University groups and craft schools want a distant expert to share a learner's place: to look from beside the learner's head, point at things, and lead both wrists through a movement. They need a wearable telepresence robot, a backpack with two arms and a camera head. We are a small firm building it to order for single customers, who will change and repair it with hand tools.

It is worn indoors, in the dry. The arms guide; the wearer carries the weight of his own arms. A cuff mustn't force the wrist into an awkward angle. The wearer, with either hand, and a helper behind him must each be able to cut the arms' power while the computer keeps running. In place of a cuff, each arm must take the customers' robot hands and aim them.

We have a general machine shop, a sewing bench, printers and an electronics bench. Local suppliers cut, bend, weld, cast, mould, laminate and plate.

| Need | Target |
|---|---|
| Volume | 2 a year |
| Cost of parts and bought items | €18,000 at most |
| Load carried at each wrist, at full reach | 0.3 kg |
| Reach, shoulder joint to wrist | 600 mm at least |
| Mass, ready to run | 11 kg at most |
| Width over the shoulder joints, arms hanging | 800 mm at most |
| Running time on a charge | 0.5 h at least |
| Head turn / nod / side tilt, each way | 70° / 35° / 25° at least |
| Distance between lenses | 50 to 70 mm |
| Knock on the head's support, no lasting bend | 50 N |
| Wrist girth | 145 to 180 mm |
| Pull at which a cuff lets go | 60 N at most |
| Computer (given) | 117 × 112 × 50 mm, 19 V, four M4 on a 75 mm square |
| Hand flange (given) | three M3 on a 38 mm circle at −20°, 20° and 180°; 10 mm spigot |

## Design

**What the arm must carry**

The hard case is an arm held out level with 0.3 kg at the wrist. I set 226 mm from shoulder to elbow and 293 mm from elbow to wrist bend. The cuff's pivot line lies 85 mm further, so the reach is 604 mm. My mass budget is 0.37 kg for the upper arm, 0.49 kg for the forearm and 0.22 kg for wrist and cuff. The shoulder then holds 9.81 × (0.30 × 0.60 + 0.22 × 0.58 + 0.49 × 0.40 + 0.37 × 0.13) = 5.4 N m. The elbow holds 9.81 × (0.30 × 0.38 + 0.22 × 0.35 + 0.49 × 0.17) = 2.7 N m. Awkward poses and the leads' weight bring these to an estimated 5.8 and 2.8 N m.

**Motors in the joints or in the pack**

Motors in the pack with belts or cables would lighten the arm. The elbow, forearm roll and wrist servos, about 110 g each at 0.23, 0.30 and 0.52 m, cost the shoulder 1.1 N m. To save that I would have to lead tensioned drives across several moving joints, and a customer would have to re-tension them. At two robots a year, bus servos at the joints win: each is bought complete with gears, encoder and driver.

**Axes, and what turns them**

Six driven axes place and aim the hand flange: swing, spread, upper roll, elbow, forearm roll and wrist bend. A seventh, in the cuff's mount, turns the cuff.

- Swing: 5.8 N m against 7.5 rated and 15 peak, from a 320 g servo in the beam's end.
- Spread: a second 320 g servo would have margin, but two smaller ones weigh 210 g together, match those in the links and drive the fork from both sides. They give 6 N m rated and 15 peak, which sets the links' length: with upper arm and forearm each 40 mm longer, the spread would need about 6.6 N m and could hold it only briefly.
- Elbow and upper roll: up to about 2.8 N m against 3 rated and 7.6 peak. The upper roll sees the elbow's load when the forearm stands square to a level upper arm.
- Forearm roll and wrist bend: up to about 0.6 N m against 3, as the cuff sits to one side. The same servo is generous here, but keeps the spares few.
- Wrist roll: the load sits 74 mm off its axis, so 0.3 × 9.81 × 0.074 = 0.22 N m against 0.5.

Two friction pivots let the cuff follow the wrist. The first holds 1 N m, or 13 N at 77 mm, four times the load.

**Keeping bending off the servo shafts**

A servo's own shaft would have to take the whole arm's bending at the swing, upper roll and forearm roll. I put a crossed roller bearing in front of each and let the servo give torque alone. The 41 mm swing bearing is rated at 46 N m standing, against the 15 N m that the spread drive can apply. The 31 mm roll bearing has 16 N m, against 4.8 for a level arm. If the cuff is blocked and the spread pushes at its peak, that bearing sees 15 × 551 / 604 = 13.7 N m. With the swing at its peak as well it would see 19.4 N m, beyond its rating, so the controller limits the swing's current to what gives 8 N m. The bearing then sees √(15² + 8²) × 551 / 604 = 15.5 N m at most. That is only 3% under its rating, so the torques at both drives' current limits must be measured, and the limits lowered if they give more.

From the swing to the wrist bend, dowels carry the torque at the horns. On the fork, 7.6 N m at 7.5 mm radius is 1,010 N on a 2.5 mm dowel, or 135 MPa in a 3 mm plate. In 2 mm plate it would be 203 MPa, above the yield of 5052, so these plates are 3 mm.

**Beam and links that open**

A closed tube would make a stiff beam, but the swing servo's tail reaches 46 mm below the axis, and the beam only 35. I bend one 2 mm sheet into front and top, close the rear with a second, and leave the underside open for tails and leads. Milled end blocks and bulkheads join them. Two posts carry the beam on the back plate.

A tube for the links would have to be threaded with leads from its ends. Two facing channels of 1.2 mm sheet fit round the 37 mm servo, make a section of about 52 × 39 mm, and have slots through which the elbow or wrist servo slides out. Black PET film closes most of the gaps.

**A head beside the wearer's own**

The neck nods, tilts, then turns; the turn servo rides on the head's lid. With the nod axis 53 mm above the shelf, the drum's rim passes about 11 mm over the shelf when the head looks up and tilts fully, and 2.6 mm over the shelf's raised edges. The head is about 0.3 kg at 60 mm at most, 0.18 N m against 0.6 rated.

The head stands on a shelf, 205 mm out from the back plate. A 50 N knock puts 10.3 N m on the mast's bend. Alone, its 42 × 3 mm strip would see 10,300 / 63 = 163 MPa, close to yield at about 190. A 5 mm doubler screwed behind it takes most of the load and sees about 50 MPa. Below it, the open channel twists by an estimated 5 to 7° under that knock, and springs back.

**On the back**

A 4 mm plate of 5052 carries everything. All six webbing roots are clamped to it under screwed bars, so no stitch carries load at the plate. Pad and facing are 5 mm each, and the screw heads under them lie sunk in holes.

The battery lies lowest. At an average of 200 W, its 130 Wh last 39 minutes. The controller holds the servos to 35 A in all.

**Stopping and letting go**

Three latching switches lie in series: one in each palm and one on the beam's rear. Any of them opens both the servo relay and the transistors in series with it; the computer is fed ahead of both.

At full stretch the shoulder can push with 15 / 0.60 = 25 N. The cuff's 16 × 20 mm hook patch should hold that and let go at about 50 N.

**Leads across moving joints**

No driven axis turns more than 135° either way, so slip rings aren't needed. Leads cross the swing, the shoulder fork and each elbow in free loops, held at both ends by ties or plugs.

**Making two a year**

The cost limit rules out moulds and dies. Flat and bent metal pieces are laser-cut 5052, which bends without cracking at these radii. Bearing seats and tapped blocks are milled from 6061; hubs, roll caps and lens rings are turned. The wrist disc is turned acetal. Only the camera's face, with its pockets, is printed, in ABS.

The fork base and its two plates are screwed together, drilled and reamed for their dowels, and kept as a marked set.

**Assembly and service**

Servos are addressed and centred first. The back plate is loaded, then the closed beam bolted on. Shoulder blocks and forks follow, then links built on the bench, wrists, head and harness. Leads are tied last, and every joint is run through its range by hand. Fuses and plugs stay open below the board's shield; the battery is unplugged there for charging.

**Check against the brief**

- Load at full reach: not shown yet; the budget gives 5.8 N m against 6 rated at the spread and 2.8 against 3 at the elbow. That is too near the ratings to rest on budgeted masses: the arm must be weighed, and held out level with its load until the servos' temperature settles. If they run too hot, the arm must become lighter or these servos stronger.
- Reach: met, 604 mm.
- Mass: met by the budget, 9.5 kg; to be weighed.
- Width over the shoulder joints: met, about 690 mm with leads.
- Running time: 39 minutes at 200 W; the draw is to be tested.
- Head: met, 80°, 40° and 30°. Lenses: met, 60 mm apart.
- Knock: the mast holds a downward one by calculation; this and other directions are to be tested. The neck servos have no clutch, so a knock turns them back through their gears.
- Wrist girth, planned for 130 to 200 mm, and cuff release at about 50 N: to be tested.
- No awkward wrist angle: not shown. The pivots yield at 1 and 0.05 N m, but stop at 30° and 120° each way; if trials on wearers show strain, the first needs less friction or more range.
- Stops: met in the circuit; each is to be tested on a dummy. A robot hand in place of a cuff takes that side's palm switch away, so the box holds a latching switch on its own lead for each side, to be clipped to the shoulder strap within the freed hand's reach. It plugs into the board in place of the palm's, whose lead runs through the arm.
- Computer: met, with four M4 on a 75 mm square and 19 V from a 75 W converter for its 45 W. The back plate's top window starts 5 mm above the nearest of the four holes; 8 mm lower, its corner would break into that hole.
- Hand flange: met, with three M3 on 38 mm at −20°, 20° and 180°, and a 10 mm spigot less 0.2 mm play. The hands' mass must be asked of the customers, and checked against the arm's ratings.
- Volume: met without tooling.
- Repair with hand tools: planned for, with screws, plugs and dowels that can be pulled; a change of each servo is to be tried.
- Cost: not costed; prices of all parts and bought items must be added up against the €18,000 before release. Laser-cut sheet, shared servos and the lack of tooling serve it.

The arms have no brakes and sink when power goes. So that they don't drop on anyone, the relay must put a resistor across the dead servo rail, against which the turning motors brake; its size has to be worked out, and the sinking tested with 0.3 kg at the wrist. The robot as a whole isn't sealed, which suits dry rooms only. The palm lead has the least slack, an estimated 16 mm at the cuff's swivel; it needs a trial over the full range.

**Arms still free to fall**

The model that follows doesn't have the braking resistor yet, and that holds up its release. The two switches for the shoulder straps aren't in its list of pieces either, and must be bought with the rest.

design.py (build123d, millimetres) builds the pieces and their assembly, and ends with product, the parts list, where each made piece names the folder of its shop programs. Its other words: bodies: what moves as one, the first standing still; joins: how the copies of a body hold; joints: a tree, each at 0 in the pose drawn; stops: copies that meet at the end of a range; cables: drawn only; order: each copy with the way it comes from, and how far; show: about six seconds of the product at work; stands: false if it is held, hung or bolted down; mounted: what a wall, door or bench holds; carries: the load of its use; yearly: how many are made in a year; spec: the ratings, loads, sizes and flows of such a product; drives: what moves each axis; tools: tool points with their payload; tolerances: datums, sizes and fits that matter, by piece. Part 1 of 3:

FILE: design.py
"""Backpack telepresence robot: two servo arms with wrist cuffs, and a stereo head on a mast."""

import math
from collections import defaultdict, namedtuple

from build123d import *


SIDES, NAME = (-1, 1), {-1: "right", 1: "left"}  # the wearer's
X, Y, Z = Vector(1, 0, 0), Vector(0, 1, 0), Vector(0, 0, 1)
UP, DOWN = (Align.CENTER, Align.CENTER, Align.MIN), (Align.CENTER, Align.CENTER, Align.MAX)
PITCH = {2: 0.4, 2.5: 0.45, 3: 0.5, 4: 0.7, 5: 0.8}  # metric coarse threads
CLEAR = {2: 2.2, 2.5: 2.7, 3: 3.4, 4: 4.5, 5: 5.5}
SUNK = {2: 4.5, 3: 6.7}  # across a countersunk head
THIN, SHEET, PLATE, FILM = 1.2, 2, 3, 0.5
PLATE_R = 4  # inside the bends of 3 mm plate
LEAD_IN = 0.4
DOWEL_D, DOWEL_GRIP, SPARE_D = 2.5, 0.02, 2  # a dowel is tight in one piece and slides into the other; spare holes are too small for it


def sin(degrees):
    return math.sin(math.radians(degrees))


def cos(degrees):
    return math.cos(math.radians(degrees))


def ring(d, count=4, first=45):
    """Spots on a bolt circle."""
    return [(d / 2 * cos(first + 360 * k / count), d / 2 * sin(first + 360 * k / count)) for k in range(count)]


def both(spots):
    """Spots and their mirror images across the second coordinate's zero."""
    return [(a, side * b) for a, b in spots for side in SIDES]


def on_x(spots, x):
    return [(x, y, z) for y, z in spots]


def on_y(spots, y):
    return [(x, y, z) for x, z in spots]


def on_z(spots, z):
    return [(x, y, z) for x, y in spots]


# ---- Skeleton
BEAM_TILT, PACK_LEAN = 15, 6
BEAM_BEHIND, BEAM_ABOVE = 66, 7  # beam axis from the back plate's origin
BEAM_HALF, SHOULDER_OUT, FORK, UPPER, ELBOW, FORE, WRIST = 235, 65, 45, 181, 43, 250, 33
MAST_X, SHELF_Z, SHELF_LONG, NECK_Y = -276, 248, 223, -205
NOD_Z, TILT_Z, TURN_Z = 53, 31, 24  # from each neck axis to the next

ARM_AXES = ("swing", "spread", "upper roll", "elbow", "forearm roll", "wrist bend", "cuff swing", "wrist roll", "cuff swivel")
ARM_POSE = {-1: (32, 5, -36, 68, -80, -29, 18, -8, 48), 1: (-2, 11, -6, 85, 78, 9, 4, 6, -37)}
HEAD_POSE = (36, -2, 18)  # nod, tilt, turn
CUFF_SWING, CUFF_TURN = 30, 120  # to each side
PAYLOAD = 0.3  # kg at each cuff

# ---- Bought servos and pivots: axis on z, horn face of the case at z = 0, tail toward +x
Plug = namedtuple("Plug", "name long thick")
BUS_PLUG, POWER_PLUG = Plug("Bus plug", 10, 4), Plug("Power plug", 16, 5.5)  # 3 A; XT30 (2+2), 15 A and 30 A at a peak
Servo = namedtuple("Servo", "long wide high nose corner horn_d horn_t circle m face_holes side_holes sockets idler stop plug dowel vents",
                   defaults=((), (), False, 0, BUS_PLUG, 0, False))
SWING_SERVO = Servo(63, 40, 66, 17, 3, 30, 5, 18, 3, both([(29, 14), (39, 14)]), sockets=[((46, 0, -33), X)], plug=POWER_PLUG, dowel=4)
ROLL_SERVO = Servo(47, 30, 37, 10.5, 1.5, 24, 4, 15, 2.5, both([(12, 11), (26, 11)]), [(x, z) for x in (6, 30) for z in (-7, -30)],
                   [((36.5, -5.5, -18.5), X), ((36.5, 5.5, -18.5), X), ((18, 0, -37), -Z)], plug=POWER_PLUG, dowel=DOWEL_D)
PITCH_SERVO = ROLL_SERVO._replace(horn_d=20, side_holes=(), sockets=[((36.5, 0, -18.5), X), ((18, 15, -18.5), Y)], idler=True)
PITCH_SCREW = (14, -PITCH_SERVO.wide / 2, -PITCH_SERVO.high / 2)
NECK_SERVO = Servo(41, 21, 30, 10.5, 1.5, 18, 4, 12, 2, both([(15, 7), (26, 7)]), sockets=[((20.5, y, -30), -Z) for y in (-2.6, 2.6)], idler=True)
TURN_SERVO = NECK_SERVO._replace(sockets=[((20, 10.5, -20), Y)], idler=False, vents=True)
SWING_PIVOT = Servo(30, 24, 24, 11, 5, 16, 2.5, 11, 2, both([(15, 8)]), idler=True, stop=CUFF_SWING)
WRIST_SERVO = Servo(28, 24, 18, 13, 1.5, 16, 2.5, 11, 2, (), [(-8, -9), (8, -9)], [((15, 0, -9), X)])
CUFF_SWIVEL = Servo(26, 24, 14, 13, 1.5, 16, 2.5, 11, 2, both([(-8, 8), (8, 8)]), stop=CUFF_TURN)
SHAFT_D, SERVO_THREAD = 8, 6
IDLER_FLOAT = 0.5  # an idler disc slides in on its shaft by this much, so that a bent fork goes on; the fork's screws draw it out again
PLUG_IN, PLUG_OUT, PLUG_GRIP = 5, 3, 0.04

# ---- Crossed roller bearings: bore, outside, width, outside of the inner ring. Each takes its joint's whole bending and pull:
# 46 N m at rest for the 15 that the spread drive can put on the swing joint, 16 N m for the 4.8 of a level arm on the upper roll joint.
# A cap clamps the outer ring on its shoulder, and the horn's screws clamp the inner ring between hub and horn, so both go in by hand.
Bearing = namedtuple("Bearing", "bore outside wide split shoulder")
ROLL_BEARING, SWING_BEARING = Bearing(20, 31, 5, 25, 27), Bearing(25, 41, 8, 31.5, 36)
JOURNAL_PLAY, NIP = 0.01, 0.1  # g5 journals and H7 seats, both shorter than their rings
PILOT_D, PILOT_H, PILOT_PLAY = 6, 1.5, 0.05  # the play lets pilot and dowel go in together

# ---- Links: z from the roll joint to the pitch joint, y along the pitch axis, x toward the outer edge
LINK_IN, LINK_OUT, LINK_START, LINK_PAST, LINK_FLANGE = -12.5, 39, 8, 16, 11
LINK_HALF = PITCH_SERVO.high / 2  # inside the webs
LINK_FACE = LINK_HALF + THIN
COVER_START, COVER_LIP = 63, 4.5  # leads enter a link before its cover, and leave behind it
UPPER_COVER, FORE_COVER = UPPER - COVER_START - 24, FORE - COVER_START - 29
ROLL_GAP, ROLL_SEAT_Z, ROLL_BOSS_D, ROLL_NOSE_R = 1, 15, 42, 20
ROLL_BOSS_Z, ROLL_CAP_HOLES, ROLL_CAP_THREAD = ROLL_GAP + PLATE + NIP, ring(36), 3.5
ROLL_END, CHEEK_FROM, CHEEK_TO = LINK_OUT - 2 * THIN, 1, 28  # cheeks beside the servo
CHEEK_PLAY = 0.1  # the servo slides in between them
CHEEK_HALF = (ROLL_SERVO.wide + CHEEK_PLAY) / 2
ROLL_EDGE_HOLES = [(x, (LINK_START + ROLL_SEAT_Z) / 2) for x in (13, 22, 31)]
ROLL_CHEEK_HOLES = [(x, ROLL_SEAT_Z - z) for x, z in ROLL_SERVO.side_holes if ROLL_SEAT_Z - z < CHEEK_TO]
ROLL_FACE_HOLES = ROLL_SERVO.face_holes[2:]
ROLL_HUB = ROLL_SEAT_Z - ROLL_SERVO.horn_t
EDGE_THREAD, CHANNEL_SPARE_HOLES = 6, both([(21, 11)])
BRACKET_HALF, ELBOW_WIDE, ELBOW_BASE, ELBOW_WASHER_D, WRIST_WIDE = LINK_HALF + PITCH_SERVO.horn_t, 24, 30, 22, 26
WRIST_BOARD, WRIST_BOARD_Z, TAPE_T, BOARD_T = (40, 24), 94, 2, 1.6
WRIST_SOCKETS = (10, -10)  # across the board, for the arm's bus and the wrist servo; both open toward the wrist
WRAP_HIGH, WRAP_LEG = 15, 23  # over the forearm's cover

# ---- Cross beam; its end frames have x pointing outward
BEAM_Y, BEAM_Z, REAR_DROP, REAR_LOBE = 27.5, 35, 50, 76
BEAM_IN_Y, BEAM_IN_Z = BEAM_Y - SHEET, BEAM_Z - SHEET
BEAM_SCREW_Z, BEAM_THREAD = (-23, 27), 7
BEAM_SPARE_HOLES = [(208, 28), (187, 28), (170, 28), (206, -22), (178, -22)]
END_FACE, END_BACK = -PLATE - NIP, -PLATE - SWING_BEARING.wide - SWING_SERVO.horn_t  # the bearing's cap lies flush with the beam's end
END_T, END_DROP, END_SINK, END_CORNER = END_FACE - END_BACK, 44, 2, 3
END_SCREW_X = (END_FACE + END_BACK) / 2
SWING_CAP, SWING_CAP_HOLES, SWING_CAP_THREAD = 50, ring(50), 6
BULKHEAD_T, BULKHEAD_WINDOW = 8, 28
BULKHEAD_X = (BEAM_HALF + END_BACK - SWING_SERVO.high - BULKHEAD_T / 2, 120)
BEAM_STATIONS = (BEAM_HALF + END_SCREW_X, *BULKHEAD_X)
STOP_AT, STOP_HOLE = (0, BEAM_Y, 10), 16  # for a helper who stands behind the wearer
SWING_FACE_HOLES = [(y, -x) for x, y in SWING_SERVO.face_holes]
POST_X, POST_T, POST_HALF, POST_SCREW, POST_THREAD, POST_WINDOW = 108, 16, 30, 19, 12, 18

# ---- Shoulder block (x outward from the beam's end) and fork (origin on the spread axis)
SWING_GAP, BASE_T, BASE_Y, BASE_Z, BASE_SINK, BASE_SCREW_Y, BASE_NOTCH_R = 2, 8, 49, 24, 5, 28, 3
SWING_HUB = SWING_GAP - END_BACK - SWING_SERVO.horn_t
SWING_DOWEL, ROLL_DOWEL, SHORT_DOWEL = 20, 16, 8  # lengths
BLOCK_HALF, BLOCK_END, BLOCK_WINDOW = 40, 76, (31, 13)
BLOCK_SERVO_HOLES = both([(SHOULDER_OUT - x, BLOCK_HALF + z) for x, z in ROLL_SERVO.side_holes])
BLOCK_BASE_HOLES = both([(SWING_GAP + BASE_T / 2, BASE_SCREW_Y)])
FORK_HALF, FORK_BASE_T, FORK_BASE_WIDE = BLOCK_HALF + ROLL_SERVO.horn_t, 6, 28
FORK_OUTLINE = [(-29, 13), (-29, 3), (-15, -18), (-13, -FORK), (13, -FORK), (13, -20), (25, -16), (25, 14), (8, 17)]
FORK_BASE_HOLES, FORK_DOWELS = ([(side * x, FORK_BASE_T / 2 - FORK) for side in SIDES] for x in (4.5, 10))  # the dowels carry the spread's torque
GUARD_HOLES, TIE_HOLE = [(19, 9), (19, -11)], (-23, 7)
GUARD_X, GUARD_Z, GUARD_R = (14, 40), (-15, 13), 5

# ---- Wrist disc, gimbal and cuff
SPACER_HOLES, SPACER_D, STAND_OFF, DISC_D, DISC_T = both([(-8, 14), (8, 14)]), 6, 5, 50, 7
FLANGE_CIRCLE, SPIGOT_D, SPIGOT_H = 38, 10, 1.5  # common to cuff and hand
FLANGE_HOLES = [(FLANGE_CIRCLE / 2 * cos(turn), FLANGE_CIRCLE / 2 * sin(turn)) for turn in (-20, 20, 180)]  # outside the pivot; they fit one way only
FLANGE_Z = WRIST + STAND_OFF + DISC_T
GIMBAL_Z, GIMBAL_WIDE = 17, 24
WRIST_ROLL_Z = SWING_PIVOT.long - SWING_PIVOT.nose + WRIST_SERVO.high
CHEEK_HOLES = [(y, x) for x, y in SWING_PIVOT.face_holes] + [(x, WRIST_ROLL_Z + z) for x, z in WRIST_SERVO.side_holes]
ANGLE_X, SWIVEL_Z = 24, -14
CUFF_T, CUFF_WIDE, CUFF_R, CUFF_FLAT, CUFF_SCREW, CUFF_WINDOW = 4, 62, 25, 20, 22, 16
CUFF_SLEEVE, LINER_T = 3, 2  # the sleeves stop the backing when the band is squeezed by a quarter
HOOK_PATCH = (16, 20, 1)  # about 3 square cm, which let go at 50 N
PALM_TAB, PALM_SWITCH, PALM_SWITCH_X = (92, 16), (30, 16, 12), 75  # under the wrist and in the fist

# ---- Back plate and what it carries (x to the wearer's left, y = 0 its rear face)
PACK_HALF, PACK_BOTTOM, PACK_TOP, PACK_T = 130, -180, 200, 4
PACK_EAR_X, PACK_EAR_Z = 166, (-56, -16)  # for the lower straps
PACK_WINDOWS = [((66, 107), (52, 52)), ((0, 170), (60, 36)), ((-47, -145), (76, 40)), ((47, -145), (76, 40)), ((40, 25), (70, 50))]
COMPUTER, COMPUTER_AT, VESA = (117, 112, 50), (66, 107), 75
CONVERTER, CONVERTER_AT, CONVERTER_EARS, CONVERTER_FOOT = (54, 40, 22), (-82, 72), 64, 4
CONTROL_BOARD, CONTROL_AT = (196, 70), (0, -55)
# Sockets and fuses stand in two rows below beam and shield, open to the rear: x, z, height
FEEDS, SOCKET_Z, FUSE_Z = {"swing": 88, "shoulder": 69, "elbow": 50}, -26, -8
CONTROL_SOCKETS = {"battery": (0, SOCKET_Z, 16), "head": (-31, SOCKET_Z, 7), "converter": (31, SOCKET_Z, 11), "stop": (-19, -17, 6),
                   **{f"{NAME[side]} palm": (side * 19, FUSE_Z, 6) for side in SIDES},
                   **{f"{NAME[side]} {feed}": (side * x, SOCKET_Z, 15) for side in SIDES for feed, x in FEEDS.items()}}
PEG_HOLES = [(side * x - 5.33, SOCKET_Z - 5.62) for side in SIDES for x in FEEDS.values()]  # Molex Mega-Fit 2 x 2
CONTROLLER_USB, PORT_Y, PORT_PITCH, PORT_DEEP = (66, 22, 5), 14, 22, 8  # the microcontroller's socket, and the computer's
BATTERY, BATTERY_Z, XT60_PITCH = (190, 64, 46), -176, 7.2
BATTERY_LEAD_Z, BATTERY_LOOP_Y = BATTERY_Z + 58, 52  # its leads leave above the tray's wall, and turn back to their plug from this depth on
FOAM, FOAM_GAP = (40, 28, 3), 2  # squeezed by a third
TRAY_DEEP, CLAMP_Z = BATTERY[2] + FOAM_GAP + SHEET, BATTERY_Z + BATTERY[1] + FOAM_GAP
TRAY_WALL, EAR, CLAMP_WIDE, CLAMP_HIGH, CLAMP_REACH = 52, 22, 80, 18, 38
SHIELD_HALF, SHIELD_Z, SHIELD_DEEP = 103, (-53, -27), 31
COMPUTER_HOLES = [(COMPUTER_AT[0] + a * VESA / 2, COMPUTER_AT[1] + b * VESA / 2) for a in SIDES for b in SIDES]
CONVERTER_HOLES = [(CONVERTER_AT[0] + a * CONVERTER_EARS / 2, CONVERTER_AT[1]) for a in SIDES]
BOARD_HOLES = [(a * x, z) for a in SIDES for x, z in ((40.5, -4), (78.5, -4), (92, 19))]  # all below the beam, where a driver reaches them
CONTROL_HOLES = [(CONTROL_AT[0] + x, CONTROL_AT[1] + z) for x, z in BOARD_HOLES]
TRAY_HALF = BATTERY[0] / 2 + FOAM_GAP + SHEET
TRAY_HOLES = [(a * (TRAY_HALF + 13), BATTERY_Z + z) for a in SIDES for z in (12, 42)]
CLAMP_HOLES = [(a * 28, CLAMP_Z + 12) for a in SIDES]
SHIELD_HOLES = [(a * (SHIELD_HALF + 12), z) for a in SIDES for z in (SHIELD_Z[0] + 7, SHIELD_Z[1] - 7)]
POST_HOLES = [(a * POST_X, BEAM_ABOVE + b * POST_SCREW) for a in SIDES for b in SIDES]

# ---- Mast
MAST_SLOPE, MAST_KNEE, MAST_HALF, MAST_LONG, MAST_FLANGE, SHELF_HALF = 30, 241, 10, 310, 13, 21
KNEE_T, KNEE_R, KNEE_REACH, KNEE_RUN, KNEE_INSET = 5, 6.5, 52, 80, 0.5  # the doubler behind the knee


def on_mast(run, across=0):
    """A spot (x, z) of the mast's sloping web, from the knee."""
    return (MAST_X + run * cos(MAST_SLOPE) + across * sin(MAST_SLOPE), MAST_KNEE - run * sin(MAST_SLOPE) + across * cos(MAST_SLOPE))


MAST_HOLES = [on_mast(run) for run in range(207, MAST_LONG, 30)]
# The tips of the doubler's screws lie flush in the mast's plain front and underside
KNEE_SCREWS = [(on_y([on_mast(run) for run in (14, 42, 70)], PLATE + KNEE_T), Y), (on_z([(MAST_X, y) for y in (-14, -44)], SHELF_Z + PLATE + KNEE_T), Z)]

# ---- Neck and head; the head's origin is the face of the turn servo's horn
NECK_POST, NECK_HOLES = 25, ring(18, first=0)
NECK_LEG, CRADLE_BASE, CROSS_NEAR = 18, 25, 11
DRUM_R, DRUM_TOP, DRUM_H, DRUM_RIM, DRUM_WRAP = 62.5, -8, 44, 8.5, 270
EYE_Z, EYES, BARREL_D, LENS_RING_D, LENS_RING_T = DRUM_TOP - DRUM_H / 2, 60, 14, 19, 3
LENS_BORE = BARREL_D + 0.1
FACE_HALF, FACE_Y, FACE_SKIN, FACE_BACK = 44, -45, 6, 5
FACE_HOLES = [(a * 37, FACE_Y + FACE_BACK / 2) for a in SIDES]
CHIN_HALF = 33  # between its screws the face's back is cut away below the camera: there the cradle passes when the turned head tilts
CAMERA, CAMERA_Y, CAMERA_SCREW, USB_PLUG = (78, 24, 4), -44, 15, (14, 7, 22)
LID_D, LID_FLAT, LID_Z = 98, -34, TURN_SERVO.horn_t
LID_HOLES = [(a * 44 * sin(turn), -44 * cos(turn)) for a in SIDES for turn in (58, 122)]
PILLAR_HOLES = [(58 * sin(turn), -58 * cos(turn)) for turn in (-105, 105, 180)]
LID_POST = LID_Z - SHEET - DRUM_TOP
MICROPHONE_D, LID_WAY, LID_WAY_D = 7, (25, 20), 12  # the way for the turn servo's plug
BEAD_T, BEAD_H = 1.5, 3

# ---- Harness. A strap's rows: length (or radius, if it turns), turn, then shift to the side and width at the row's end
PAD_T, PAD_OUTLINE = 5, [(190, -186), (190, -12), (135, 25), (130, 105), (80, 132)]  # two layers
PAD_HOLES, WASHER_D, SLEEVE_D = [(a * x, z) for a in SIDES for x, z in ((112, 52), (52, -100))], 12, 8  # they hold the pad alone
PAD_WINDOWS = [(66, 150, -102, -58), (134, 166, -55, -3)]  # belt and lower straps come through from the plate
STRAP_T, STRAP_ROOT, STRAP_SPLAY = 5, (84, 168), 19
SHOULDER_ROWS = [(16, 0, 0, 58), (60, 60, -6, 62), (10, 0, -7, 62), (110, 105, -28, 62), (30, 0, -39, 58), (170, 15, -57, 50), (42, 0, -71, 44)]
WEB_T, WEB_WIDE, BELT_WIDE, BAR_D = 1.5, 25, 38, 4
STRAP_BAR, STRAP_PITCH, CLAMPED = (30, 25), 16, 32  # all six webbing roots lie on the back plate for this length, under a screwed bar
STRAP_HOLES, BELT_HOLES = [(CLAMPED / 2 + a * STRAP_PITCH / 2, 0) for a in SIDES], both([(CLAMPED / 2, STRAP_PITCH / 2)])
LOOP_R = (BAR_D + WEB_T) / 2
LOCK_X, LOCK_Z, LOCK_PITCH, D_RING, D_RING_SHIFT = 115, 12, 12, (24, 20, 3), -69
EYE_TURN, EYE_R, SEAM = 20, 10, 0.1  # webbing folded round a bar and back on itself
LAYER = WEB_T + SEAM  # a lock's tab bar stands one layer further out than its other bars
HANGER_LONG = 50
LOWER_ROOT, LOWER_TURN, LOWER_R, KEEPER_RUN = (150, -52), 110, (12, 30), 30
BELT_ROOT, BELT_DROP, BUCKLE_X, BUCKLE_BARS = (70, -80), 63, 26, 70
TAIL_X, TAIL_END = 175, -346  # the lower straps' spare ends hang beside the hips
PAD_FRONT, ON_PLATE = -PACK_T - 2 * PAD_T, -PACK_T - WEB_T / 2
FLAP = CUFF_T + HOOK_PATCH[2]
CUFF_ROWS = [(size, turn, 0, CUFF_WIDE) for size, turn in ((CUFF_FLAT, 0), (CUFF_R, 90), (8, 0), (CUFF_R, 90), (CUFF_FLAT, 0), (CUFF_R + FLAP, 90), (8 - FLAP, 0), (CUFF_R + FLAP, 90), (CUFF_FLAT, 0))]

# ---- Adhesive mounts for cable ties
TIE_BASE, TIE_BORE, TIE_HIGH, BUNDLE = 12, 4.4, 3.3, 9  # a bundle's tie takes leads side by side


# ======== Frames
def at(origin, z=Z, x=None):
    return Plane(origin, x_dir=x, z_dir=z).location


def spot(place, *point):
    return tuple((place * Pos(*point)).position)


def heading(place, way):
    return tuple((place * Pos(Vector(way).normalized())).position - place.position)


def along(rows, count, part=0):
    """The place on a strap's middle surface after so many rows and a part of the next."""
    place = Location()
    for k, (size, turn, *_) in enumerate(rows[:count + 1]):
        share, r = 1 if k < count else part, math.copysign(size, turn)
        place *= Pos(0, 0, r) * Rot(0, -turn * share, 0) * Pos(0, 0, -r) if turn else Pos(size * share, 0, 0)
    return place


def handed(rows, side):
    return [(size, turn, side * shift, wide) for size, turn, shift, wide in rows]


def eye(way, shift, wide):
    """Rows that take a strap round a bar and lay it back on itself."""
    run = (LOOP_R * (1 + cos(EYE_TURN)) - EYE_R * (1 - cos(EYE_TURN)) - WEB_T - SEAM) / sin(EYE_TURN)
    return [(LOOP_R, way * (180 + EYE_TURN), shift, wide), (run, 0, shift, wide), (EYE_R, -way * EYE_TURN, shift, wide)]


def threaded(way, shift, wide):
    """Rows that take a strap round a lock's middle bar and under its tab bar, which pinches it on its own loaded part."""
    apart = math.hypot(LOCK_PITCH, LAYER)
    turn = math.degrees(math.asin(2 * LOOP_R / apart) - math.atan2(LAYER, LOCK_PITCH))
    return [(LOOP_R, way * (180 + turn), shift, wide), (math.sqrt(apart ** 2 - 4 * LOOP_R ** 2), 0, shift, wide), (LOOP_R, -way * turn, shift, wide)]


LEANING = Rot(-PACK_LEAN, 0, 0) * Pos(0, -BEAM_BEHIND, -BEAM_ABOVE)
HEIGHT = -spot(LEANING, 0, PAD_FRONT - SEAM, TAIL_END)[2]  # of the beam's axis above the ends of the hanging straps
BEAM = Pos(0, 0, HEIGHT) * Rot(-BEAM_TILT, 0, 0)
PACK = Pos(0, 0, HEIGHT) * LEANING
BEAM_ON_POST = Pos(0, BEAM_BEHIND, 0) * Rot(PACK_LEAN - BEAM_TILT, 0, 0)
POST_FRONT = [(BEAM_BEHIND - (BEAM_Y - z * sin(BEAM_TILT - PACK_LEAN)) / cos(BEAM_TILT - PACK_LEAN), z) for z in (-POST_HALF, POST_HALF)]
POST_TAPS = [([(0, 0, z) for z in (-POST_SCREW, POST_SCREW)], -Y), ([spot(BEAM_ON_POST, 0, -BEAM_Y, z) for z in (-POST_SCREW, POST_SCREW)], Vector(heading(BEAM_ON_POST, Y)))]

Arm = namedtuple("Arm", "end block fork upper_root upper elbow fore_root fore wrist pivot gimbal angle swivel cuff")


def arm_frames(side):
    swing, spread, upper_roll, flex, fore_roll, bend, cuff_swing, wrist_roll, swivel_turn = ARM_POSE[side]
    outward = Rot(0, 0, 90 - 90 * side) * Pos(BEAM_HALF, 0, 0)
    block = BEAM * Rot(-swing, 0, 0) * outward
    fork = block * Pos(SHOULDER_OUT, 0, 0) * Rot(0, -spread, 0)
    upper_root = fork * Pos(0, 0, -FORK) * Rot(180, 0, -90 * side)
    upper = upper_root * Rot(0, 0, upper_roll)
    elbow = upper * Pos(0, 0, UPPER) * Rot(0, -flex, 0)
    fore_root = elbow * Pos(0, 0, ELBOW)
    fore = fore_root * Rot(0, 0, fore_roll)
    wrist = fore * Pos(0, 0, FORE) * Rot(0, -bend, 0)
    pivot = wrist * Pos(0, 0, FLANGE_Z + GIMBAL_Z)
    gimbal = pivot * Rot(0, -cuff_swing, 0)
    angle = gimbal * Pos(0, 0, WRIST_ROLL_Z) * Rot(0, 0, wrist_roll)
    swivel = angle * Pos(-ANGLE_X - CUFF_SWIVEL.high, 0, SWIVEL_Z) * Rot(0, -90, 0)
    return Arm(BEAM * outward, block, fork, upper_root, upper, elbow, fore_root, fore, wrist, pivot, gimbal, angle, swivel, swivel * Rot(0, 0, swivel_turn))


ARMS = {side: arm_frames(side) for side in SIDES}
NECK = PACK * Pos(MAST_X, NECK_Y, SHELF_Z + PLATE)
NOD = NECK * Pos(0, 0, NOD_Z) * Rot(HEAD_POSE[0], 0, 0)
TILT = NOD * Pos(0, 0, TILT_Z) * Rot(0, HEAD_POSE[1], 0)
HEAD = TILT * Pos(0, 0, TURN_Z) * Rot(0, 0, HEAD_POSE[2])

# Where each servo lies in its link
SWING_SEAT = at((END_BACK, 0, 0), X, -Z)
SPREAD_SEAT = {end: at((0, end * BLOCK_HALF, 0), Y * end, -X) for end in SIDES}
ROLL_SEAT = at((0, 0, ROLL_SEAT_Z), -Z, X)
PITCH_SEAT = at((0, LINK_HALF, 0), Y, X)
PIVOT_SEAT = at((0, SWING_PIVOT.high / 2, 0), Y, Z)
NOD_SEAT = at((-NECK_SERVO.high / 2, 0, 0), -X, Y)
TILT_SEAT = at((0, -NECK_SERVO.high / 2, 0), -Y, X)
TURN_SEAT = at((0, 0, LID_Z), -Z, Y)

# Harness: each strap starts along its x, and bends toward its z
STRAP_SEAT = {side: at((side * STRAP_ROOT[0], -PACK_T - WEB_T - STRAP_T / 2, STRAP_ROOT[1]), -Y, (side * sin(STRAP_SPLAY), 0, cos(STRAP_SPLAY))) for side in SIDES}
WEBBING_SEAT = {side: STRAP_SEAT[side] * Pos(-CLAMPED, 0, -(STRAP_T + WEB_T) / 2) for side in SIDES}
LOWER_SEAT = {side: at((side * LOWER_ROOT[0], ON_PLATE, LOWER_ROOT[1]), -Y, Z) for side in SIDES}
BELT_SEAT = {side: at((side * BELT_ROOT[0], ON_PLATE, BELT_ROOT[1]), -Y, X * side) for side in SIDES}
ROOTS = [(seats[side], spots) for side in SIDES for seats, spots in ((WEBBING_SEAT, STRAP_HOLES), (LOWER_SEAT, STRAP_HOLES), (BELT_SEAT, BELT_HOLES))]
STRAP_BOLTS = [spot(place, *hole, 0)[::2] for place, spots in ROOTS for hole in spots]
WEBBING_ROWS = [(size + (STRAP_T + WEB_T) / 2 * bool(turn) + CLAMPED * (k == 0), turn, shift, WEB_WIDE) for k, (size, turn, shift, _) in enumerate(SHOULDER_ROWS)]
LOCK_Y = spot(WEBBING_SEAT[1] * along(WEBBING_ROWS, len(WEBBING_ROWS)), 0, 0, -WEB_T - LOOP_R)[1]
HANGER_ROWS = [(HANGER_LONG, 0, 0, WEB_WIDE), *eye(1, 0, WEB_WIDE), (HANGER_LONG - 15, 0, 0, WEB_WIDE)]
BELT_HALF, BELT_DEEP, BELT_BACK_R = 160, 235, 50
BUCKLE_AT = (BUCKLE_X, ON_PLATE - BELT_DEEP - LOOP_R, BELT_ROOT[1] - BELT_DROP)
CUFF_MIDDLE = along(CUFF_ROWS, 4, 0.5)  # the plate lies at the middle of the band, the flap closes opposite
CUFF_SEAT = {side: at((0, 0, CUFF_SWIVEL.horn_t + SHEET + CUFF_T / 2), Z, Y * -side) * CUFF_MIDDLE.inverse() for side in SIDES}
PALM_SEAT = {side: at(spot(CUFF_SEAT[side] * along(CUFF_ROWS, 6, 0.5), 0, 0, -CUFF_T / 2), Y * -side, X) for side in SIDES}  # the hand lies toward x
SWITCH_SEAT = at((PALM_SWITCH_X, 0, 0), -Z, X)


def lower_rows(side):
    """From the plate to the ladder lock; the spare end comes back on it, through the keeper, and hangs down."""
    (tight, wide), shift, out = LOWER_R, LOWER_ROOT[0] - LOCK_X, LOWER_ROOT[0] - TAIL_X
    run = (ON_PLATE - LOCK_Y - LOOP_R - (tight + wide) * (1 - cos(LOWER_TURN))) / sin(LOWER_TURN) - KEEPER_RUN
    rise = LOCK_Z - LOWER_ROOT[1] - CLAMPED - (tight + wide) * sin(LOWER_TURN) - (run + KEEPER_RUN) * cos(LOWER_TURN)
    rows = [(CLAMPED, 0, 0), (tight, LOWER_TURN, 0), (KEEPER_RUN, 0, 0), (run, 0, 0.7 * shift), (wide, -LOWER_TURN, shift), (rise + LOCK_PITCH, 0, shift)]
    hang = (PAD_FRONT - SEAM - WEB_T / 2 - ON_PLATE + LAYER * cos(LOWER_TURN)) / sin(LOWER_TURN) + KEEPER_RUN
    back = [(rise, 0, shift), (wide + LAYER, LOWER_TURN, 0.7 * shift), (run, 0, 0), (hang, 0, 0), (tight, -LOWER_TURN, 0), (30, 0, out)]
    rows = [(*row, WEB_WIDE) for row in rows] + threaded(1, shift, WEB_WIDE) + [(*row, WEB_WIDE) for row in back]
    return handed(rows + [((LOWER_SEAT[1] * along(rows, len(rows))).position.Z - TAIL_END, 0, out, WEB_WIDE)], side)


def belt_rows(side):
    """Round the waist to the buckle: the right end is sewn round its bar, the left end is threaded and pulled tight."""
    front_r, tail = (115, [(15, 0, 0)]) if side < 0 else (90, [(6, 0, 0), (20, 20, 1), (62, 0, 18)])
    to_bar = BELT_HALF - front_r - side * BUCKLE_X - BUCKLE_BARS / 2 + LOCK_PITCH * (side > 0)
    rows = [(BELT_HALF - BELT_BACK_R - BELT_ROOT[0], 0, 0), (BELT_BACK_R, 90, -6), (BELT_DEEP - BELT_BACK_R - front_r, 0, -24), (front_r, 90, -BELT_DROP), (to_bar, 0, -BELT_DROP)]
    tail = [(size, turn, rise - BELT_DROP, BELT_WIDE) for size, turn, rise in tail]
    return handed([(*row, BELT_WIDE) for row in rows] + (eye if side < 0 else threaded)(-1, -BELT_DROP, BELT_WIDE) + tail, side)


# ======== Features
def drill(points, way, d, depth):
    """Holes from these mouths into the piece; way points out of it."""
    with Locations(*[at(point, way) for point in points]):
        Cylinder(d / 2, depth, align=DOWN, mode=Mode.SUBTRACT)


def pilot_depth(m, thread):
    return thread + 3 * PITCH[m]


def tap(points, way, m, thread):
    """Blind threads, with the tap drill's run below them."""
    drill(points, way, m - PITCH[m], pilot_depth(m, thread))
    drill(points, way, m, thread)


def countersink(points, way, m, depth):
    drill(points, way, CLEAR[m], depth)
    with Locations(*[at(point, way) for point in points]):
        Cone(m / 2, SUNK[m] / 2, (SUNK[m] - m) / 2, align=DOWN, mode=Mode.SUBTRACT)


def holes(spots, d):
    with Locations(*spots):
        Circle(d / 2, mode=Mode.SUBTRACT)


def rectangle(x0, x1, y0, y1, mode=Mode.ADD):
    with Locations(((x0 + x1) / 2, (y0 + y1) / 2)):
        Rectangle(abs(x1 - x0), abs(y1 - y0), mode=mode)


def block(x0, x1, y0, y1, z0, z1, mode=Mode.ADD):
    with Locations(((x0 + x1) / 2, (y0 + y1) / 2, (z0 + z1) / 2)):
        Box(abs(x1 - x0), abs(y1 - y0), abs(z1 - z0), mode=mode)


def flange(start, end, out, up, t, height, r=None):
    """Bends a sheet up by 90 degrees at the edge from start to end of its inner face; height is measured outside."""
    r, start, end = r or t, Vector(start), Vector(end)
    with BuildSketch(Plane(start, x_dir=out, z_dir=out.cross(up)), mode=Mode.PRIVATE) as section:
        with Locations((0, r)):
            Circle(r + t)
            Circle(r, mode=Mode.SUBTRACT)
        rectangle(0, r + t, -t, r, Mode.INTERSECT)
        rectangle(r, r + t, r, height - t)
    extrude(section.sketch, amount=(end - start).length, dir=(end - start).normalized())


def dowel_spot(servo):
    return servo.circle / 2, 0


def horn_holes(servo, place, depth, keyed=False):
    """The bolt circle of a servo's horn, round a hole for its centre screw or a hub's pilot. keyed: between the screws, a dowel's hole and three spare ones."""
    way = heading(place, Z)
    drill([spot(place, *hole, 0) for hole in ring(servo.circle)], way, CLEAR[servo.m], depth)
    drill([place.position], way, PILOT_D, depth)
    if keyed:
        drill([spot(place, *dowel_spot(servo), 0)], way, servo.dowel - DOWEL_GRIP, depth)
        drill([spot(place, *hole, 0) for hole in ring(servo.circle, first=0)[1:]], way, SPARE_D, depth)


def seat(bearing, place, deep, through):
    """A bearing's seat with its lead-in, and the bore that leaves a shoulder for the outer ring alone."""
    with Locations(place):
        Cone(bearing.outside / 2, bearing.outside / 2 + LEAD_IN, LEAD_IN, align=DOWN, mode=Mode.SUBTRACT)
    drill([place.position], heading(place, Z), bearing.outside, deep)
    drill([place.position], heading(place, Z), bearing.shoulder, through)


def u_bracket(half, wide, base, servo, t=SHEET, base_wide=None):
    """A U over both horns of a servo whose axis is y; its base's outer face lies at z = base."""
    with BuildPart(mode=Mode.PRIVATE) as bracket:
        r, edge, way = PLATE_R if t == PLATE else t, (base_wide or wide) / 2, math.copysign(1, base)
        flat, inner, knee = half - r, base - way * t, base - way * (t + 2 * r)
        block(-edge, edge, -flat, flat, inner, base)
        for side in SIDES:
            flange((-edge, side * flat, inner), (edge, side * flat, inner), Y * side, Z * -way, t, t + 2 * r, r)
            with BuildSketch(Plane.XZ.offset(-side * half)):
                Circle(wide / 2)
                Polygon(*[(way * x, z) for x, z in ((-wide / 2, 0), (wide / 2, 0), (edge, knee), (-edge, knee))], align=None)
            extrude(amount=t, dir=Y * side)
            horn_holes(servo, at((0, side * (half + t), 0), Y * side, X), t, keyed=bool(servo.dowel))
    return bracket.part


def strap(rows, t, bolts=()):
    """A strip of webbing or padded cloth, lofted row by row; the holes for its bolts are melted through."""
    with BuildPart(mode=Mode.PRIVATE) as strip:
        for k, (_, turn, shift, wide) in enumerate(rows):
            _, _, last_shift, last_wide = rows[max(k - 1, 0)]
            steps = max(4, round(abs(turn) / 15)) if turn else 1
            for share in (n / steps for n in range(steps + 1)):
                with BuildSketch(Plane(along(rows, k, share) * Pos(0, last_shift + (shift - last_shift) * share, 0) * Rot(0, 90, 0))):
                    Rectangle(t, last_wide + (wide - last_wide) * share)
            loft(clean=False)
        if bolts:
            drill(on_z(bolts, t / 2), Z, CLEAR[4], t)
    return strip.part


# ======== Back pack
def make_back_plate():
    with BuildPart() as plate:
        with BuildSketch(Plane.XZ) as face:
            rectangle(-PACK_HALF, PACK_HALF, PACK_BOTTOM, PACK_TOP)
            fillet(face.vertices(), 12)
            with Locations((0, sum(PACK_EAR_Z) / 2)):
                RectangleRounded(2 * PACK_EAR_X, PACK_EAR_Z[1] - PACK_EAR_Z[0], 6)
            for centre, size in PACK_WINDOWS:
                with Locations(centre):
                    RectangleRounded(*size, 6, mode=Mode.SUBTRACT)
            holes(MAST_HOLES + POST_HOLES, CLEAR[5])
            holes(COMPUTER_HOLES, CLEAR[4])
            holes(CONVERTER_HOLES + TRAY_HOLES + CLAMP_HOLES + SHIELD_HOLES + PAD_HOLES + STRAP_BOLTS, 4)
            holes(CONTROL_HOLES, 3)
        extrude(amount=PACK_T)
    return plate.part


def make_back_pad(facing=False):
    """The pad is bolted on; its facing is sewn to it, and keeps the screws' heads off the wearer."""
    with BuildPart() as pad:
        with BuildSketch(Plane.XZ.offset(PACK_T + PAD_T * facing)) as face:
            Polygon(*PAD_OUTLINE, *[(-x, z) for x, z in PAD_OUTLINE[::-1]], align=None)
            fillet(face.vertices(), 10)
            holes([(x, z) for x, z in MAST_HOLES + POST_HOLES + COMPUTER_HOLES if z < PAD_OUTLINE[-1][1]], 12)  # room for screw heads
            holes(PAD_HOLES, WASHER_D + 2 if facing else SLEEVE_D)
            for x0, x1, z0, z1 in PAD_WINDOWS:
                for side in SIDES:
                    rectangle(side * x0, side * x1, z0, z1, Mode.SUBTRACT)
        extrude(amount=PAD_T)
    return pad.part


def make_shoulder_strap(side):
    """Its padding is no thicker than the needle takes"""
    return strap(handed(SHOULDER_ROWS, side), STRAP_T)


def make_shoulder_webbing(side):
    """It is sewn along the padding, and carries the load from the back plate to the lock's hanger."""
    return strap(handed(WEBBING_ROWS, side), WEB_T, STRAP_HOLES)


def make_lower_strap(side):
    return strap(lower_rows(side), WEB_T, STRAP_HOLES)


def make_lock_hanger():
    return strap(HANGER_ROWS, WEB_T)


def make_belt(side):
    return strap(belt_rows(side), WEB_T, BELT_HOLES)


def make_strap_bar():
    with BuildPart() as bar:
        with BuildSketch():
            RectangleRounded(*STRAP_BAR, 3)
            holes([(a * STRAP_PITCH / 2, 0) for a in SIDES], CLEAR[4])
        extrude(amount=PLATE)
    return bar.part


def make_cuff():
    """A band of padded loop fabric, drawn at its widest: the flap's hook patch closes it on wrists of 130 to 200 mm."""
    with BuildPart() as cuff:
        add(strap(CUFF_ROWS, CUFF_T))
        middle = CUFF_MIDDLE * Pos(0, 0, CUFF_T / 2)
        drill([middle.position], heading(middle, Z), CUFF_WINDOW, CUFF_T)
        drill([spot(middle, 0, a * CUFF_SCREW, 0) for a in SIDES], heading(middle, Z), SPACER_D, CUFF_T)
    return cuff.part


def make_hook_patch():
    with BuildPart() as patch:
        Box(*HOOK_PATCH, align=UP)
    return patch.part


def make_palm_tab():
    with BuildPart() as tab:
        block(0, PALM_TAB[0], -PALM_TAB[1] / 2, PALM_TAB[1] / 2, 0, WEB_T)
    return tab.part

def hat(x0, x1, z0, z1, deep):
    """A hat section that stands on the back plate: x0, x1 and deep are its outer faces."""
    with BuildPart(mode=Mode.PRIVATE) as section:
        bend = 2 * SHEET
        block(x0 + bend, x1 - bend, deep - SHEET, deep, z0, z1)
        for x, side in ((x0, -1), (x1, 1)):
            flange((x - side * bend, deep - SHEET, z0), (x - side * bend, deep - SHEET, z1), X * side, -Y, SHEET, deep - bend)
            flange((x, bend, z0), (x, bend, z1), -Y, X * side, SHEET, EAR)
    return section.part


def make_battery_tray():
    with BuildPart() as tray:
        floor_half, low = TRAY_HALF - 3 * SHEET, BATTERY_Z + SHEET
        add(hat(-TRAY_HALF, TRAY_HALF, low, BATTERY_Z + TRAY_WALL, TRAY_DEEP))
        flange((-floor_half, TRAY_DEEP - SHEET, low), (floor_half, TRAY_DEEP - SHEET, low), -Z, -Y, SHEET, 34)
        drill(on_y(TRAY_HOLES, SHEET), Y, CLEAR[4], SHEET)
    return tray.part


def make_battery_clamp():
    with BuildPart() as clamp:
        block(-CLAMP_WIDE / 2, CLAMP_WIDE / 2, 2 * SHEET, CLAMP_REACH, CLAMP_Z, CLAMP_Z + SHEET)
        flange((-CLAMP_WIDE / 2, 2 * SHEET, CLAMP_Z + SHEET), (CLAMP_WIDE / 2, 2 * SHEET, CLAMP_Z + SHEET), -Y, Z, SHEET, CLAMP_HIGH)
        drill(on_y(CLAMP_HOLES, SHEET), Y, CLEAR[4], SHEET)
    return clamp.part


def make_battery_pad():
    with BuildPart() as pad:
        Box(*FOAM, align=UP)
    return pad.part


def make_board_shield():
    """It covers relay and microcontroller, and leaves fuses and plugs free; the battery's plug is pulled to switch off and to charge."""
    with BuildPart() as shield:
        add(hat(-SHIELD_HALF, SHIELD_HALF, *SHIELD_Z, SHIELD_DEEP))
        with BuildSketch(Plane.XZ.offset(-SHIELD_DEEP)):
            with Locations((0, sum(SHIELD_Z) / 2)):
                with GridLocations(12, 0, 10, 1):
                    SlotOverall(14, 4, rotation=90)
        extrude(amount=SHEET, mode=Mode.SUBTRACT)
        drill(on_y(SHIELD_HOLES, SHEET), Y, CLEAR[4], SHEET)
    return shield.part


def make_control_board():
    with BuildPart() as board:
        with BuildSketch():
            Rectangle(*CONTROL_BOARD)
            holes([(x, -z) for x, z in BOARD_HOLES], 3.2)
            holes([(x, -z) for x, z in PEG_HOLES], 1.8)
        extrude(amount=BOARD_T)
    return board.part


def mast_outline(inset, top, run):
    """From the shelf's bend down the slope."""
    half, across = SHELF_HALF - inset, MAST_HALF - inset
    left, right, drop = MAST_X - half, MAST_X + half, (across - half * sin(MAST_SLOPE)) / cos(MAST_SLOPE)
    return [(left, top), (left, MAST_KNEE - drop), on_mast(run, -across), on_mast(run, across), (right, MAST_KNEE + drop), (right, top)]


def make_mast():
    with BuildPart() as mast:
        top, shelf = SHELF_Z - PLATE_R, SHELF_Z + PLATE
        with BuildSketch(Plane.XZ):
            Polygon(*mast_outline(0, top, MAST_LONG), align=None)
            holes(MAST_HOLES, CLEAR[5])
        extrude(amount=PLATE, dir=Y)
        for side, first in ((-1, -14), (1, 24)):
            start, end = on_y([on_mast(first, side * MAST_HALF), on_mast(MAST_LONG, side * MAST_HALF)], PLATE)
            flange(start, end, Vector(sin(MAST_SLOPE), 0, cos(MAST_SLOPE)) * side, Y, PLATE, MAST_FLANGE, PLATE_R)
        flange((MAST_X - SHELF_HALF, 0, top), (MAST_X + SHELF_HALF, 0, top), Z, -Y, PLATE, SHELF_LONG + PLATE, PLATE_R)
        for side in SIDES:
            flange((MAST_X + side * SHELF_HALF, -SHELF_LONG, shelf), (MAST_X + side * SHELF_HALF, -16, shelf), X * side, Z, PLATE, MAST_FLANGE, PLATE_R)
        drill([(MAST_X + x, NECK_Y + y, shelf) for x, y in NECK_HOLES], Z, CLEAR[3], PLATE)
        for points, way in KNEE_SCREWS:
            drill(points, way, 3, PLATE + KNEE_T)
    return mast.part


def make_knee_doubler():
    """It shares with the mast's knee a knock of 50 N on the head."""
    with BuildPart() as doubler:
        top, half = SHELF_Z + PLATE - KNEE_R, SHELF_HALF - KNEE_INSET
        with BuildSketch(Plane.XZ.offset(-PLATE)):
            Polygon(*mast_outline(KNEE_INSET, top, KNEE_RUN), align=None)
        extrude(amount=KNEE_T, dir=Y)
        flange((MAST_X - half, PLATE, top), (MAST_X + half, PLATE, top), Z, -Y, KNEE_T, KNEE_REACH + PLATE + KNEE_T, KNEE_R)
        for points, way in KNEE_SCREWS:
            drill(points, way, CLEAR[3], KNEE_T)
    return doubler.part


# ======== Cross beam
def beam_screw_spots():
    return [(side * x, z) for side in SIDES for x in BEAM_STATIONS for z in BEAM_SCREW_Z]


def make_beam_post():
    with BuildPart() as post:
        with BuildSketch(Plane.YZ):
            Polygon((0, POST_HALF), (0, -POST_HALF), *POST_FRONT, align=None)
            holes([(POST_WINDOW, 0)], POST_WINDOW)
        extrude(amount=POST_T / 2, both=True)
        for points, way in POST_TAPS:
            tap(points, way, 5, POST_THREAD)
    return post.part


def make_beam_angle():
    with BuildPart() as angle:
        with BuildSketch(Plane.XZ.offset(BEAM_IN_Y)):
            rectangle(-BEAM_HALF, BEAM_HALF, -BEAM_Z, BEAM_IN_Z - SHEET)
        extrude(amount=SHEET)
        flange((-BEAM_HALF, -BEAM_IN_Y, BEAM_IN_Z - SHEET), (BEAM_HALF, -BEAM_IN_Y, BEAM_IN_Z - SHEET), Z, Y, SHEET, BEAM_Y + BEAM_IN_Y)
        drill(on_y(beam_screw_spots(), -BEAM_Y), -Y, CLEAR[3], SHEET)
        drill([(side * x, -BEAM_Y, z) for side in SIDES for x, z in BEAM_SPARE_HOLES], -Y, CLEAR[3], SHEET)
        drill([(a * POST_X, -BEAM_Y, b * POST_SCREW) for a in SIDES for b in SIDES], -Y, CLEAR[5], SHEET)
    return angle.part


def make_beam_back():
    with BuildPart() as back:
        with BuildSketch(Plane.XZ.offset(-BEAM_Y)) as face:
            rectangle(-BEAM_HALF, BEAM_HALF, -REAR_DROP, BEAM_Z)
            rectangle(REAR_LOBE - BEAM_HALF, BEAM_HALF - REAR_LOBE, -REAR_DROP, -BEAM_Z, Mode.SUBTRACT)
            fillet(face.vertices(), 2)
            holes(beam_screw_spots(), CLEAR[3])
            holes([STOP_AT[::2]], STOP_HOLE + 0.2)
        extrude(amount=SHEET)
    return back.part


def beam_outline(drop):
    """What fits inside the beam, as (y, z); the top corners clear the bend."""
    return [(-BEAM_IN_Y, -drop), (BEAM_IN_Y, -drop), (BEAM_IN_Y, BEAM_IN_Z - END_CORNER), (BEAM_IN_Y - END_CORNER, BEAM_IN_Z), (END_CORNER - BEAM_IN_Y, BEAM_IN_Z), (-BEAM_IN_Y, BEAM_IN_Z - END_CORNER)]


def beam_taps(x):
    return [([(x, side * BEAM_IN_Y, z) for z in BEAM_SCREW_Z], Y * side) for side in SIDES]


def make_end_block():
    with BuildPart() as end:
        with BuildSketch(Plane.YZ.offset(END_FACE)):
            Polygon(*beam_outline(END_DROP), align=None)
        extrude(amount=END_T, dir=-X)
        seat(SWING_BEARING, at((END_FACE, 0, 0), X), SWING_BEARING.wide - NIP, END_T)
        drill(on_x(SWING_FACE_HOLES, END_FACE), X, CLEAR[3], END_T)
        drill(on_x(SWING_FACE_HOLES, END_FACE), X, 6, END_SINK)
        tap(on_x(SWING_CAP_HOLES, END_FACE), X, 3, SWING_CAP_THREAD)
        for points, way in beam_taps(END_SCREW_X):
            tap(points, way, 3, BEAM_THREAD)
    return end.part


def make_swing_cap():
    with BuildPart() as cap:
        with BuildSketch():
            RectangleRounded(SWING_CAP, SWING_CAP, 7)
            holes([(0, 0)], SWING_BEARING.shoulder)
        extrude(amount=PLATE)
        countersink(on_z(SWING_CAP_HOLES, PLATE), Z, 3, PLATE)
    return cap.part


def make_bulkhead():
    with BuildPart() as bulkhead:
        with BuildSketch(Plane.YZ):
            Polygon(*beam_outline(BEAM_Z), align=None)
            holes([(0, 0)], BULKHEAD_WINDOW)
            holes(SWING_FACE_HOLES[:2], CLEAR[3])
        extrude(amount=BULKHEAD_T / 2, both=True)
        for points, way in beam_taps(0):
            tap(points, way, 3, BEAM_THREAD)
    return bulkhead.part


# ======== Shoulder
def hub_profile(bearing, servo, long):
    """(r, z): a pilot at each end, a collar as wide as the horn, and the journal; long is measured to the horn."""
    pilot, shoulder, journal = (PILOT_D - PILOT_PLAY) / 2, servo.horn_d / 2, (bearing.bore - JOURNAL_PLAY) / 2
    collar, end = long - bearing.wide, long - NIP
    return [(0, -PILOT_H), (pilot - LEAD_IN, -PILOT_H), (pilot, LEAD_IN - PILOT_H), (pilot, 0), (shoulder, 0), (shoulder, collar), (journal, collar), (journal, end - LEAD_IN),
            (journal - LEAD_IN, end), (pilot, end), (pilot, long + PILOT_H - LEAD_IN), (pilot - LEAD_IN, long + PILOT_H), (0, long + PILOT_H)]


def make_hub(bearing, servo, long):
    """Its dowel stands out at both ends: it clocks horn and carrier, and takes the torque."""
    with BuildPart() as hub:
        with BuildSketch(Plane.XZ):
            Polygon(*hub_profile(bearing, servo, long), align=None)
        revolve(axis=Axis.Z)
        drill(on_z(ring(servo.circle), long), Z, CLEAR[servo.m], long)
        drill(on_z([dowel_spot(servo)], long), Z, servo.dowel - DOWEL_GRIP, long)
    return hub.part


def make_swing_hub():
    return make_hub(SWING_BEARING, SWING_SERVO, SWING_HUB)


def make_roll_hub():
    return make_hub(ROLL_BEARING, ROLL_SERVO, ROLL_HUB)


def block_base_outline():
    """A plate notched for the two side plates, in (y, z)."""
    with BuildSketch(mode=Mode.PRIVATE) as outline:
        RectangleRounded(2 * BASE_Y, 2 * BASE_Z, 2)
        for side in SIDES:
            with Locations((0, side * (ROLL_SERVO.wide / 2 + BASE_Z / 2))):
                RectangleRounded(2 * (BLOCK_HALF + BASE_NOTCH_R + 0.5), BASE_Z, BASE_NOTCH_R + 0.5, mode=Mode.SUBTRACT)
    return outline.sketch


BASE_TAPS = [(on_z(BLOCK_BASE_HOLES, side * ROLL_SERVO.wide / 2), Z * side) for side in SIDES]
FORK_TAPS = [(on_y(FORK_BASE_HOLES, side * FORK_HALF), Y * side) for side in SIDES]
FORK_DOWEL_HOLES, FORK_DOWEL_DEEP = [(on_y(FORK_DOWELS, side * FORK_HALF), Y * side) for side in SIDES], SHORT_DOWEL - PLATE + 1
BASE_DOWEL, FORK_HUB_DOWELS = (SWING_GAP + BASE_T, 0, -SWING_SERVO.circle / 2), both([(0, ROLL_SERVO.circle / 2)])
ROLL_TAPS = [(on_y(ROLL_EDGE_HOLES, side * LINK_HALF), Y * side) for side in SIDES]


def make_block_base():
    with BuildPart() as base:
        with BuildSketch(Plane.YZ.offset(SWING_GAP)):
            add(block_base_outline())
        extrude(amount=BASE_T)
        horn_holes(SWING_SERVO, at((SWING_GAP + BASE_T, 0, 0), X, Y), BASE_T)
        drill(on_x(ring(SWING_SERVO.circle), SWING_GAP + BASE_T), X, 6, BASE_SINK)
        drill([BASE_DOWEL], X, SWING_SERVO.dowel, BASE_T)
        for points, way in BASE_TAPS:
            tap(points, way, 2.5, EDGE_THREAD)
    return base.part


def make_block_plate():
    with BuildPart() as plate:
        with BuildSketch() as face:
            rectangle(SWING_GAP, BLOCK_END, -BLOCK_HALF, BLOCK_HALF)
            fillet(face.vertices(), 2)
            with Locations(*both([(SHOULDER_OUT - 18, BLOCK_HALF - ROLL_SERVO.high / 2)])):
                RectangleRounded(*BLOCK_WINDOW, 1.5, mode=Mode.SUBTRACT)
            with Locations((SHOULDER_OUT - 10, 0)):
                RectangleRounded(16, 9, 1.5, mode=Mode.SUBTRACT)
            holes(BLOCK_SERVO_HOLES + BLOCK_BASE_HOLES, CLEAR[2.5])
        extrude(amount=PLATE)
    return plate.part


def make_fork_plate():
    with BuildPart() as plate:
        with BuildSketch() as face:
            Polygon(*FORK_OUTLINE, align=None)
            fillet(face.vertices(), 2)
            holes(FORK_BASE_HOLES + GUARD_HOLES, CLEAR[2.5])
            holes([TIE_HOLE], 2.5)
            holes(FORK_DOWELS, DOWEL_D - DOWEL_GRIP)
        extrude(amount=PLATE)
        horn_holes(ROLL_SERVO, at((0, 0, PLATE), Z, -X), PLATE, keyed=True)
    return plate.part


def make_fork_base():
    """The arms take it turned half round from each other, so it has a hole for the hub's dowel on both sides."""
    with BuildPart() as base:
        with BuildSketch(Plane.XY.offset(-FORK)):
            RectangleRounded(FORK_BASE_WIDE, 2 * FORK_HALF, 1)
            holes(FORK_HUB_DOWELS, DOWEL_D)
        extrude(amount=FORK_BASE_T)
        horn_holes(ROLL_SERVO, Pos(0, 0, FORK_BASE_T - FORK), FORK_BASE_T)
        for points, way in FORK_TAPS:
            tap(points, way, 2.5, EDGE_THREAD)
        for points, way in FORK_DOWEL_HOLES:
            drill(points, way, DOWEL_D, FORK_DOWEL_DEEP)
    return base.part


def make_fork_guard():
    with BuildPart() as guard:
        (near, far), (low, high), flat = GUARD_X, GUARD_Z, FORK_HALF - PLATE - GUARD_R
        block(far - PLATE, far, -flat, flat, low, high)
        for side in SIDES:
            flange((far - PLATE, side * flat, low), (far - PLATE, side * flat, high), Y * side, -X, PLATE, far - near, GUARD_R)
            drill(on_y(GUARD_HOLES, side * FORK_HALF), Y * side, 2.5, PLATE)
    return guard.part


# ======== Links
def link_outline():
    with BuildSketch(mode=Mode.PRIVATE) as outline:
        Circle(ROLL_NOSE_R)
        rectangle(-ROLL_NOSE_R, 0, -LINK_HALF, LINK_HALF, Mode.INTERSECT)
        rectangle(0, ROLL_END, -LINK_HALF, LINK_HALF)
    return outline.sketch


def make_roll_head():
    with BuildPart() as head:
        with BuildSketch(Plane.XY.offset(LINK_START)):
            add(link_outline())
        extrude(amount=ROLL_SEAT_Z - LINK_START)
        with Locations((0, 0, ROLL_BOSS_Z)):
            Cylinder(ROLL_BOSS_D / 2, LINK_START - ROLL_BOSS_Z, align=UP)
        for side in SIDES:
            block(CHEEK_FROM, ROLL_END, side * CHEEK_HALF, side * LINK_HALF, ROLL_SEAT_Z, CHEEK_TO)
        seat(ROLL_BEARING, at((0, 0, ROLL_BOSS_Z), -Z), ROLL_HUB - ROLL_BOSS_Z, ROLL_SEAT_Z)
        tap(on_z(ROLL_CAP_HOLES, ROLL_BOSS_Z), -Z, 2, ROLL_CAP_THREAD)
        drill(on_z(ROLL_FACE_HOLES, LINK_START), -Z, CLEAR[2.5], ROLL_SEAT_Z - LINK_START)
        for points, way in ROLL_TAPS:
            tap(points, way, 2.5, EDGE_THREAD)
        drill(on_y(ROLL_CHEEK_HOLES, LINK_HALF), Y, CLEAR[2.5], 2 * LINK_HALF)
    return head.part


def roll_cap_profile():
    """(r, z) of the outside, from the spigot that enters the seat and bears on the outer ring."""
    spigot, rim, long = (ROLL_BEARING.outside - 0.1) / 2, ROLL_BOSS_D / 2, ROLL_HUB - ROLL_BEARING.wide - ROLL_GAP
    return [(spigot - LEAD_IN, long), (spigot, long - LEAD_IN), (spigot, PLATE), (rim - LEAD_IN, PLATE), (rim, PLATE - LEAD_IN), (rim, 0)]


def make_roll_cap():
    with BuildPart() as cap:
        outside, bore = roll_cap_profile(), ROLL_BEARING.shoulder / 2
        with BuildSketch(Plane.XZ):
            Polygon(*outside, (bore, 0), (bore, outside[0][1]), align=None)
        revolve(axis=Axis.Z)
        countersink(on_z(ROLL_CAP_HOLES, 0), -Z, 2, PLATE)
    return cap.part


def pitch_holes(long):
    return [(x, long + z) for x, z in PITCH_SERVO.face_holes]


def make_channel(long, side):
    """Half of a link: side 1 lies at the pitch servo's horn, side -1 at its idler. The servo slides out through the slot for its horn."""
    with BuildPart() as channel:
        inner, outer, end, last = LINK_IN + 2 * THIN, LINK_OUT - 2 * THIN, long + LINK_PAST, long - PITCH_SERVO.wide / 2 - 2
        first, relief = ROLL_SEAT_Z + 3, inner + 1
        with BuildSketch(Plane.XZ.offset(-LINK_FACE)):
            Polygon((relief, LINK_START), (outer, LINK_START), (outer, end), (LINK_IN, end), (LINK_IN, last + THIN), (relief, last + THIN),
                    (relief, last), (inner, last), (inner, first), (relief, first), align=None)
            with Locations((LINK_IN, long)):
                SlotCenterToCenter(-2 * LINK_IN, PITCH_SERVO.horn_d + 1, mode=Mode.SUBTRACT)
            holes(ROLL_EDGE_HOLES + ROLL_CHEEK_HOLES + pitch_holes(long), CLEAR[2.5])
            holes([(x, long + z) for x, z in CHANNEL_SPARE_HOLES], SPARE_D)
        extrude(amount=THIN)
        flange((outer, LINK_HALF, LINK_START), (outer, LINK_HALF, end), X, -Y, THIN, LINK_FLANGE)
        flange((inner, LINK_HALF, first), (inner, LINK_HALF, last), -X, -Y, THIN, LINK_FLANGE)
        if side < 0:
            mirror(about=Plane.XZ, mode=Mode.REPLACE)
    return channel.part


def make_cover(long):
    with BuildPart() as cover:
        flat = LINK_FACE - 2 * THIN
        block(0, FILM, -flat, flat, 0, long)
        for side in SIDES:
            flange((0, side * flat, 0), (0, side * flat, long), Y * side, -X, FILM, COVER_LIP, 2 * THIN)
    return cover.part


def make_elbow_bracket():
    with BuildPart() as bracket:
        add(u_bracket(BRACKET_HALF, ELBOW_WIDE, ELBOW, PITCH_SERVO, PLATE, ELBOW_BASE))
        horn_holes(ROLL_SERVO, Pos(0, 0, ELBOW), PLATE)
        drill(on_z([dowel_spot(ROLL_SERVO)], ELBOW), Z, DOWEL_D, PLATE)
    return bracket.part
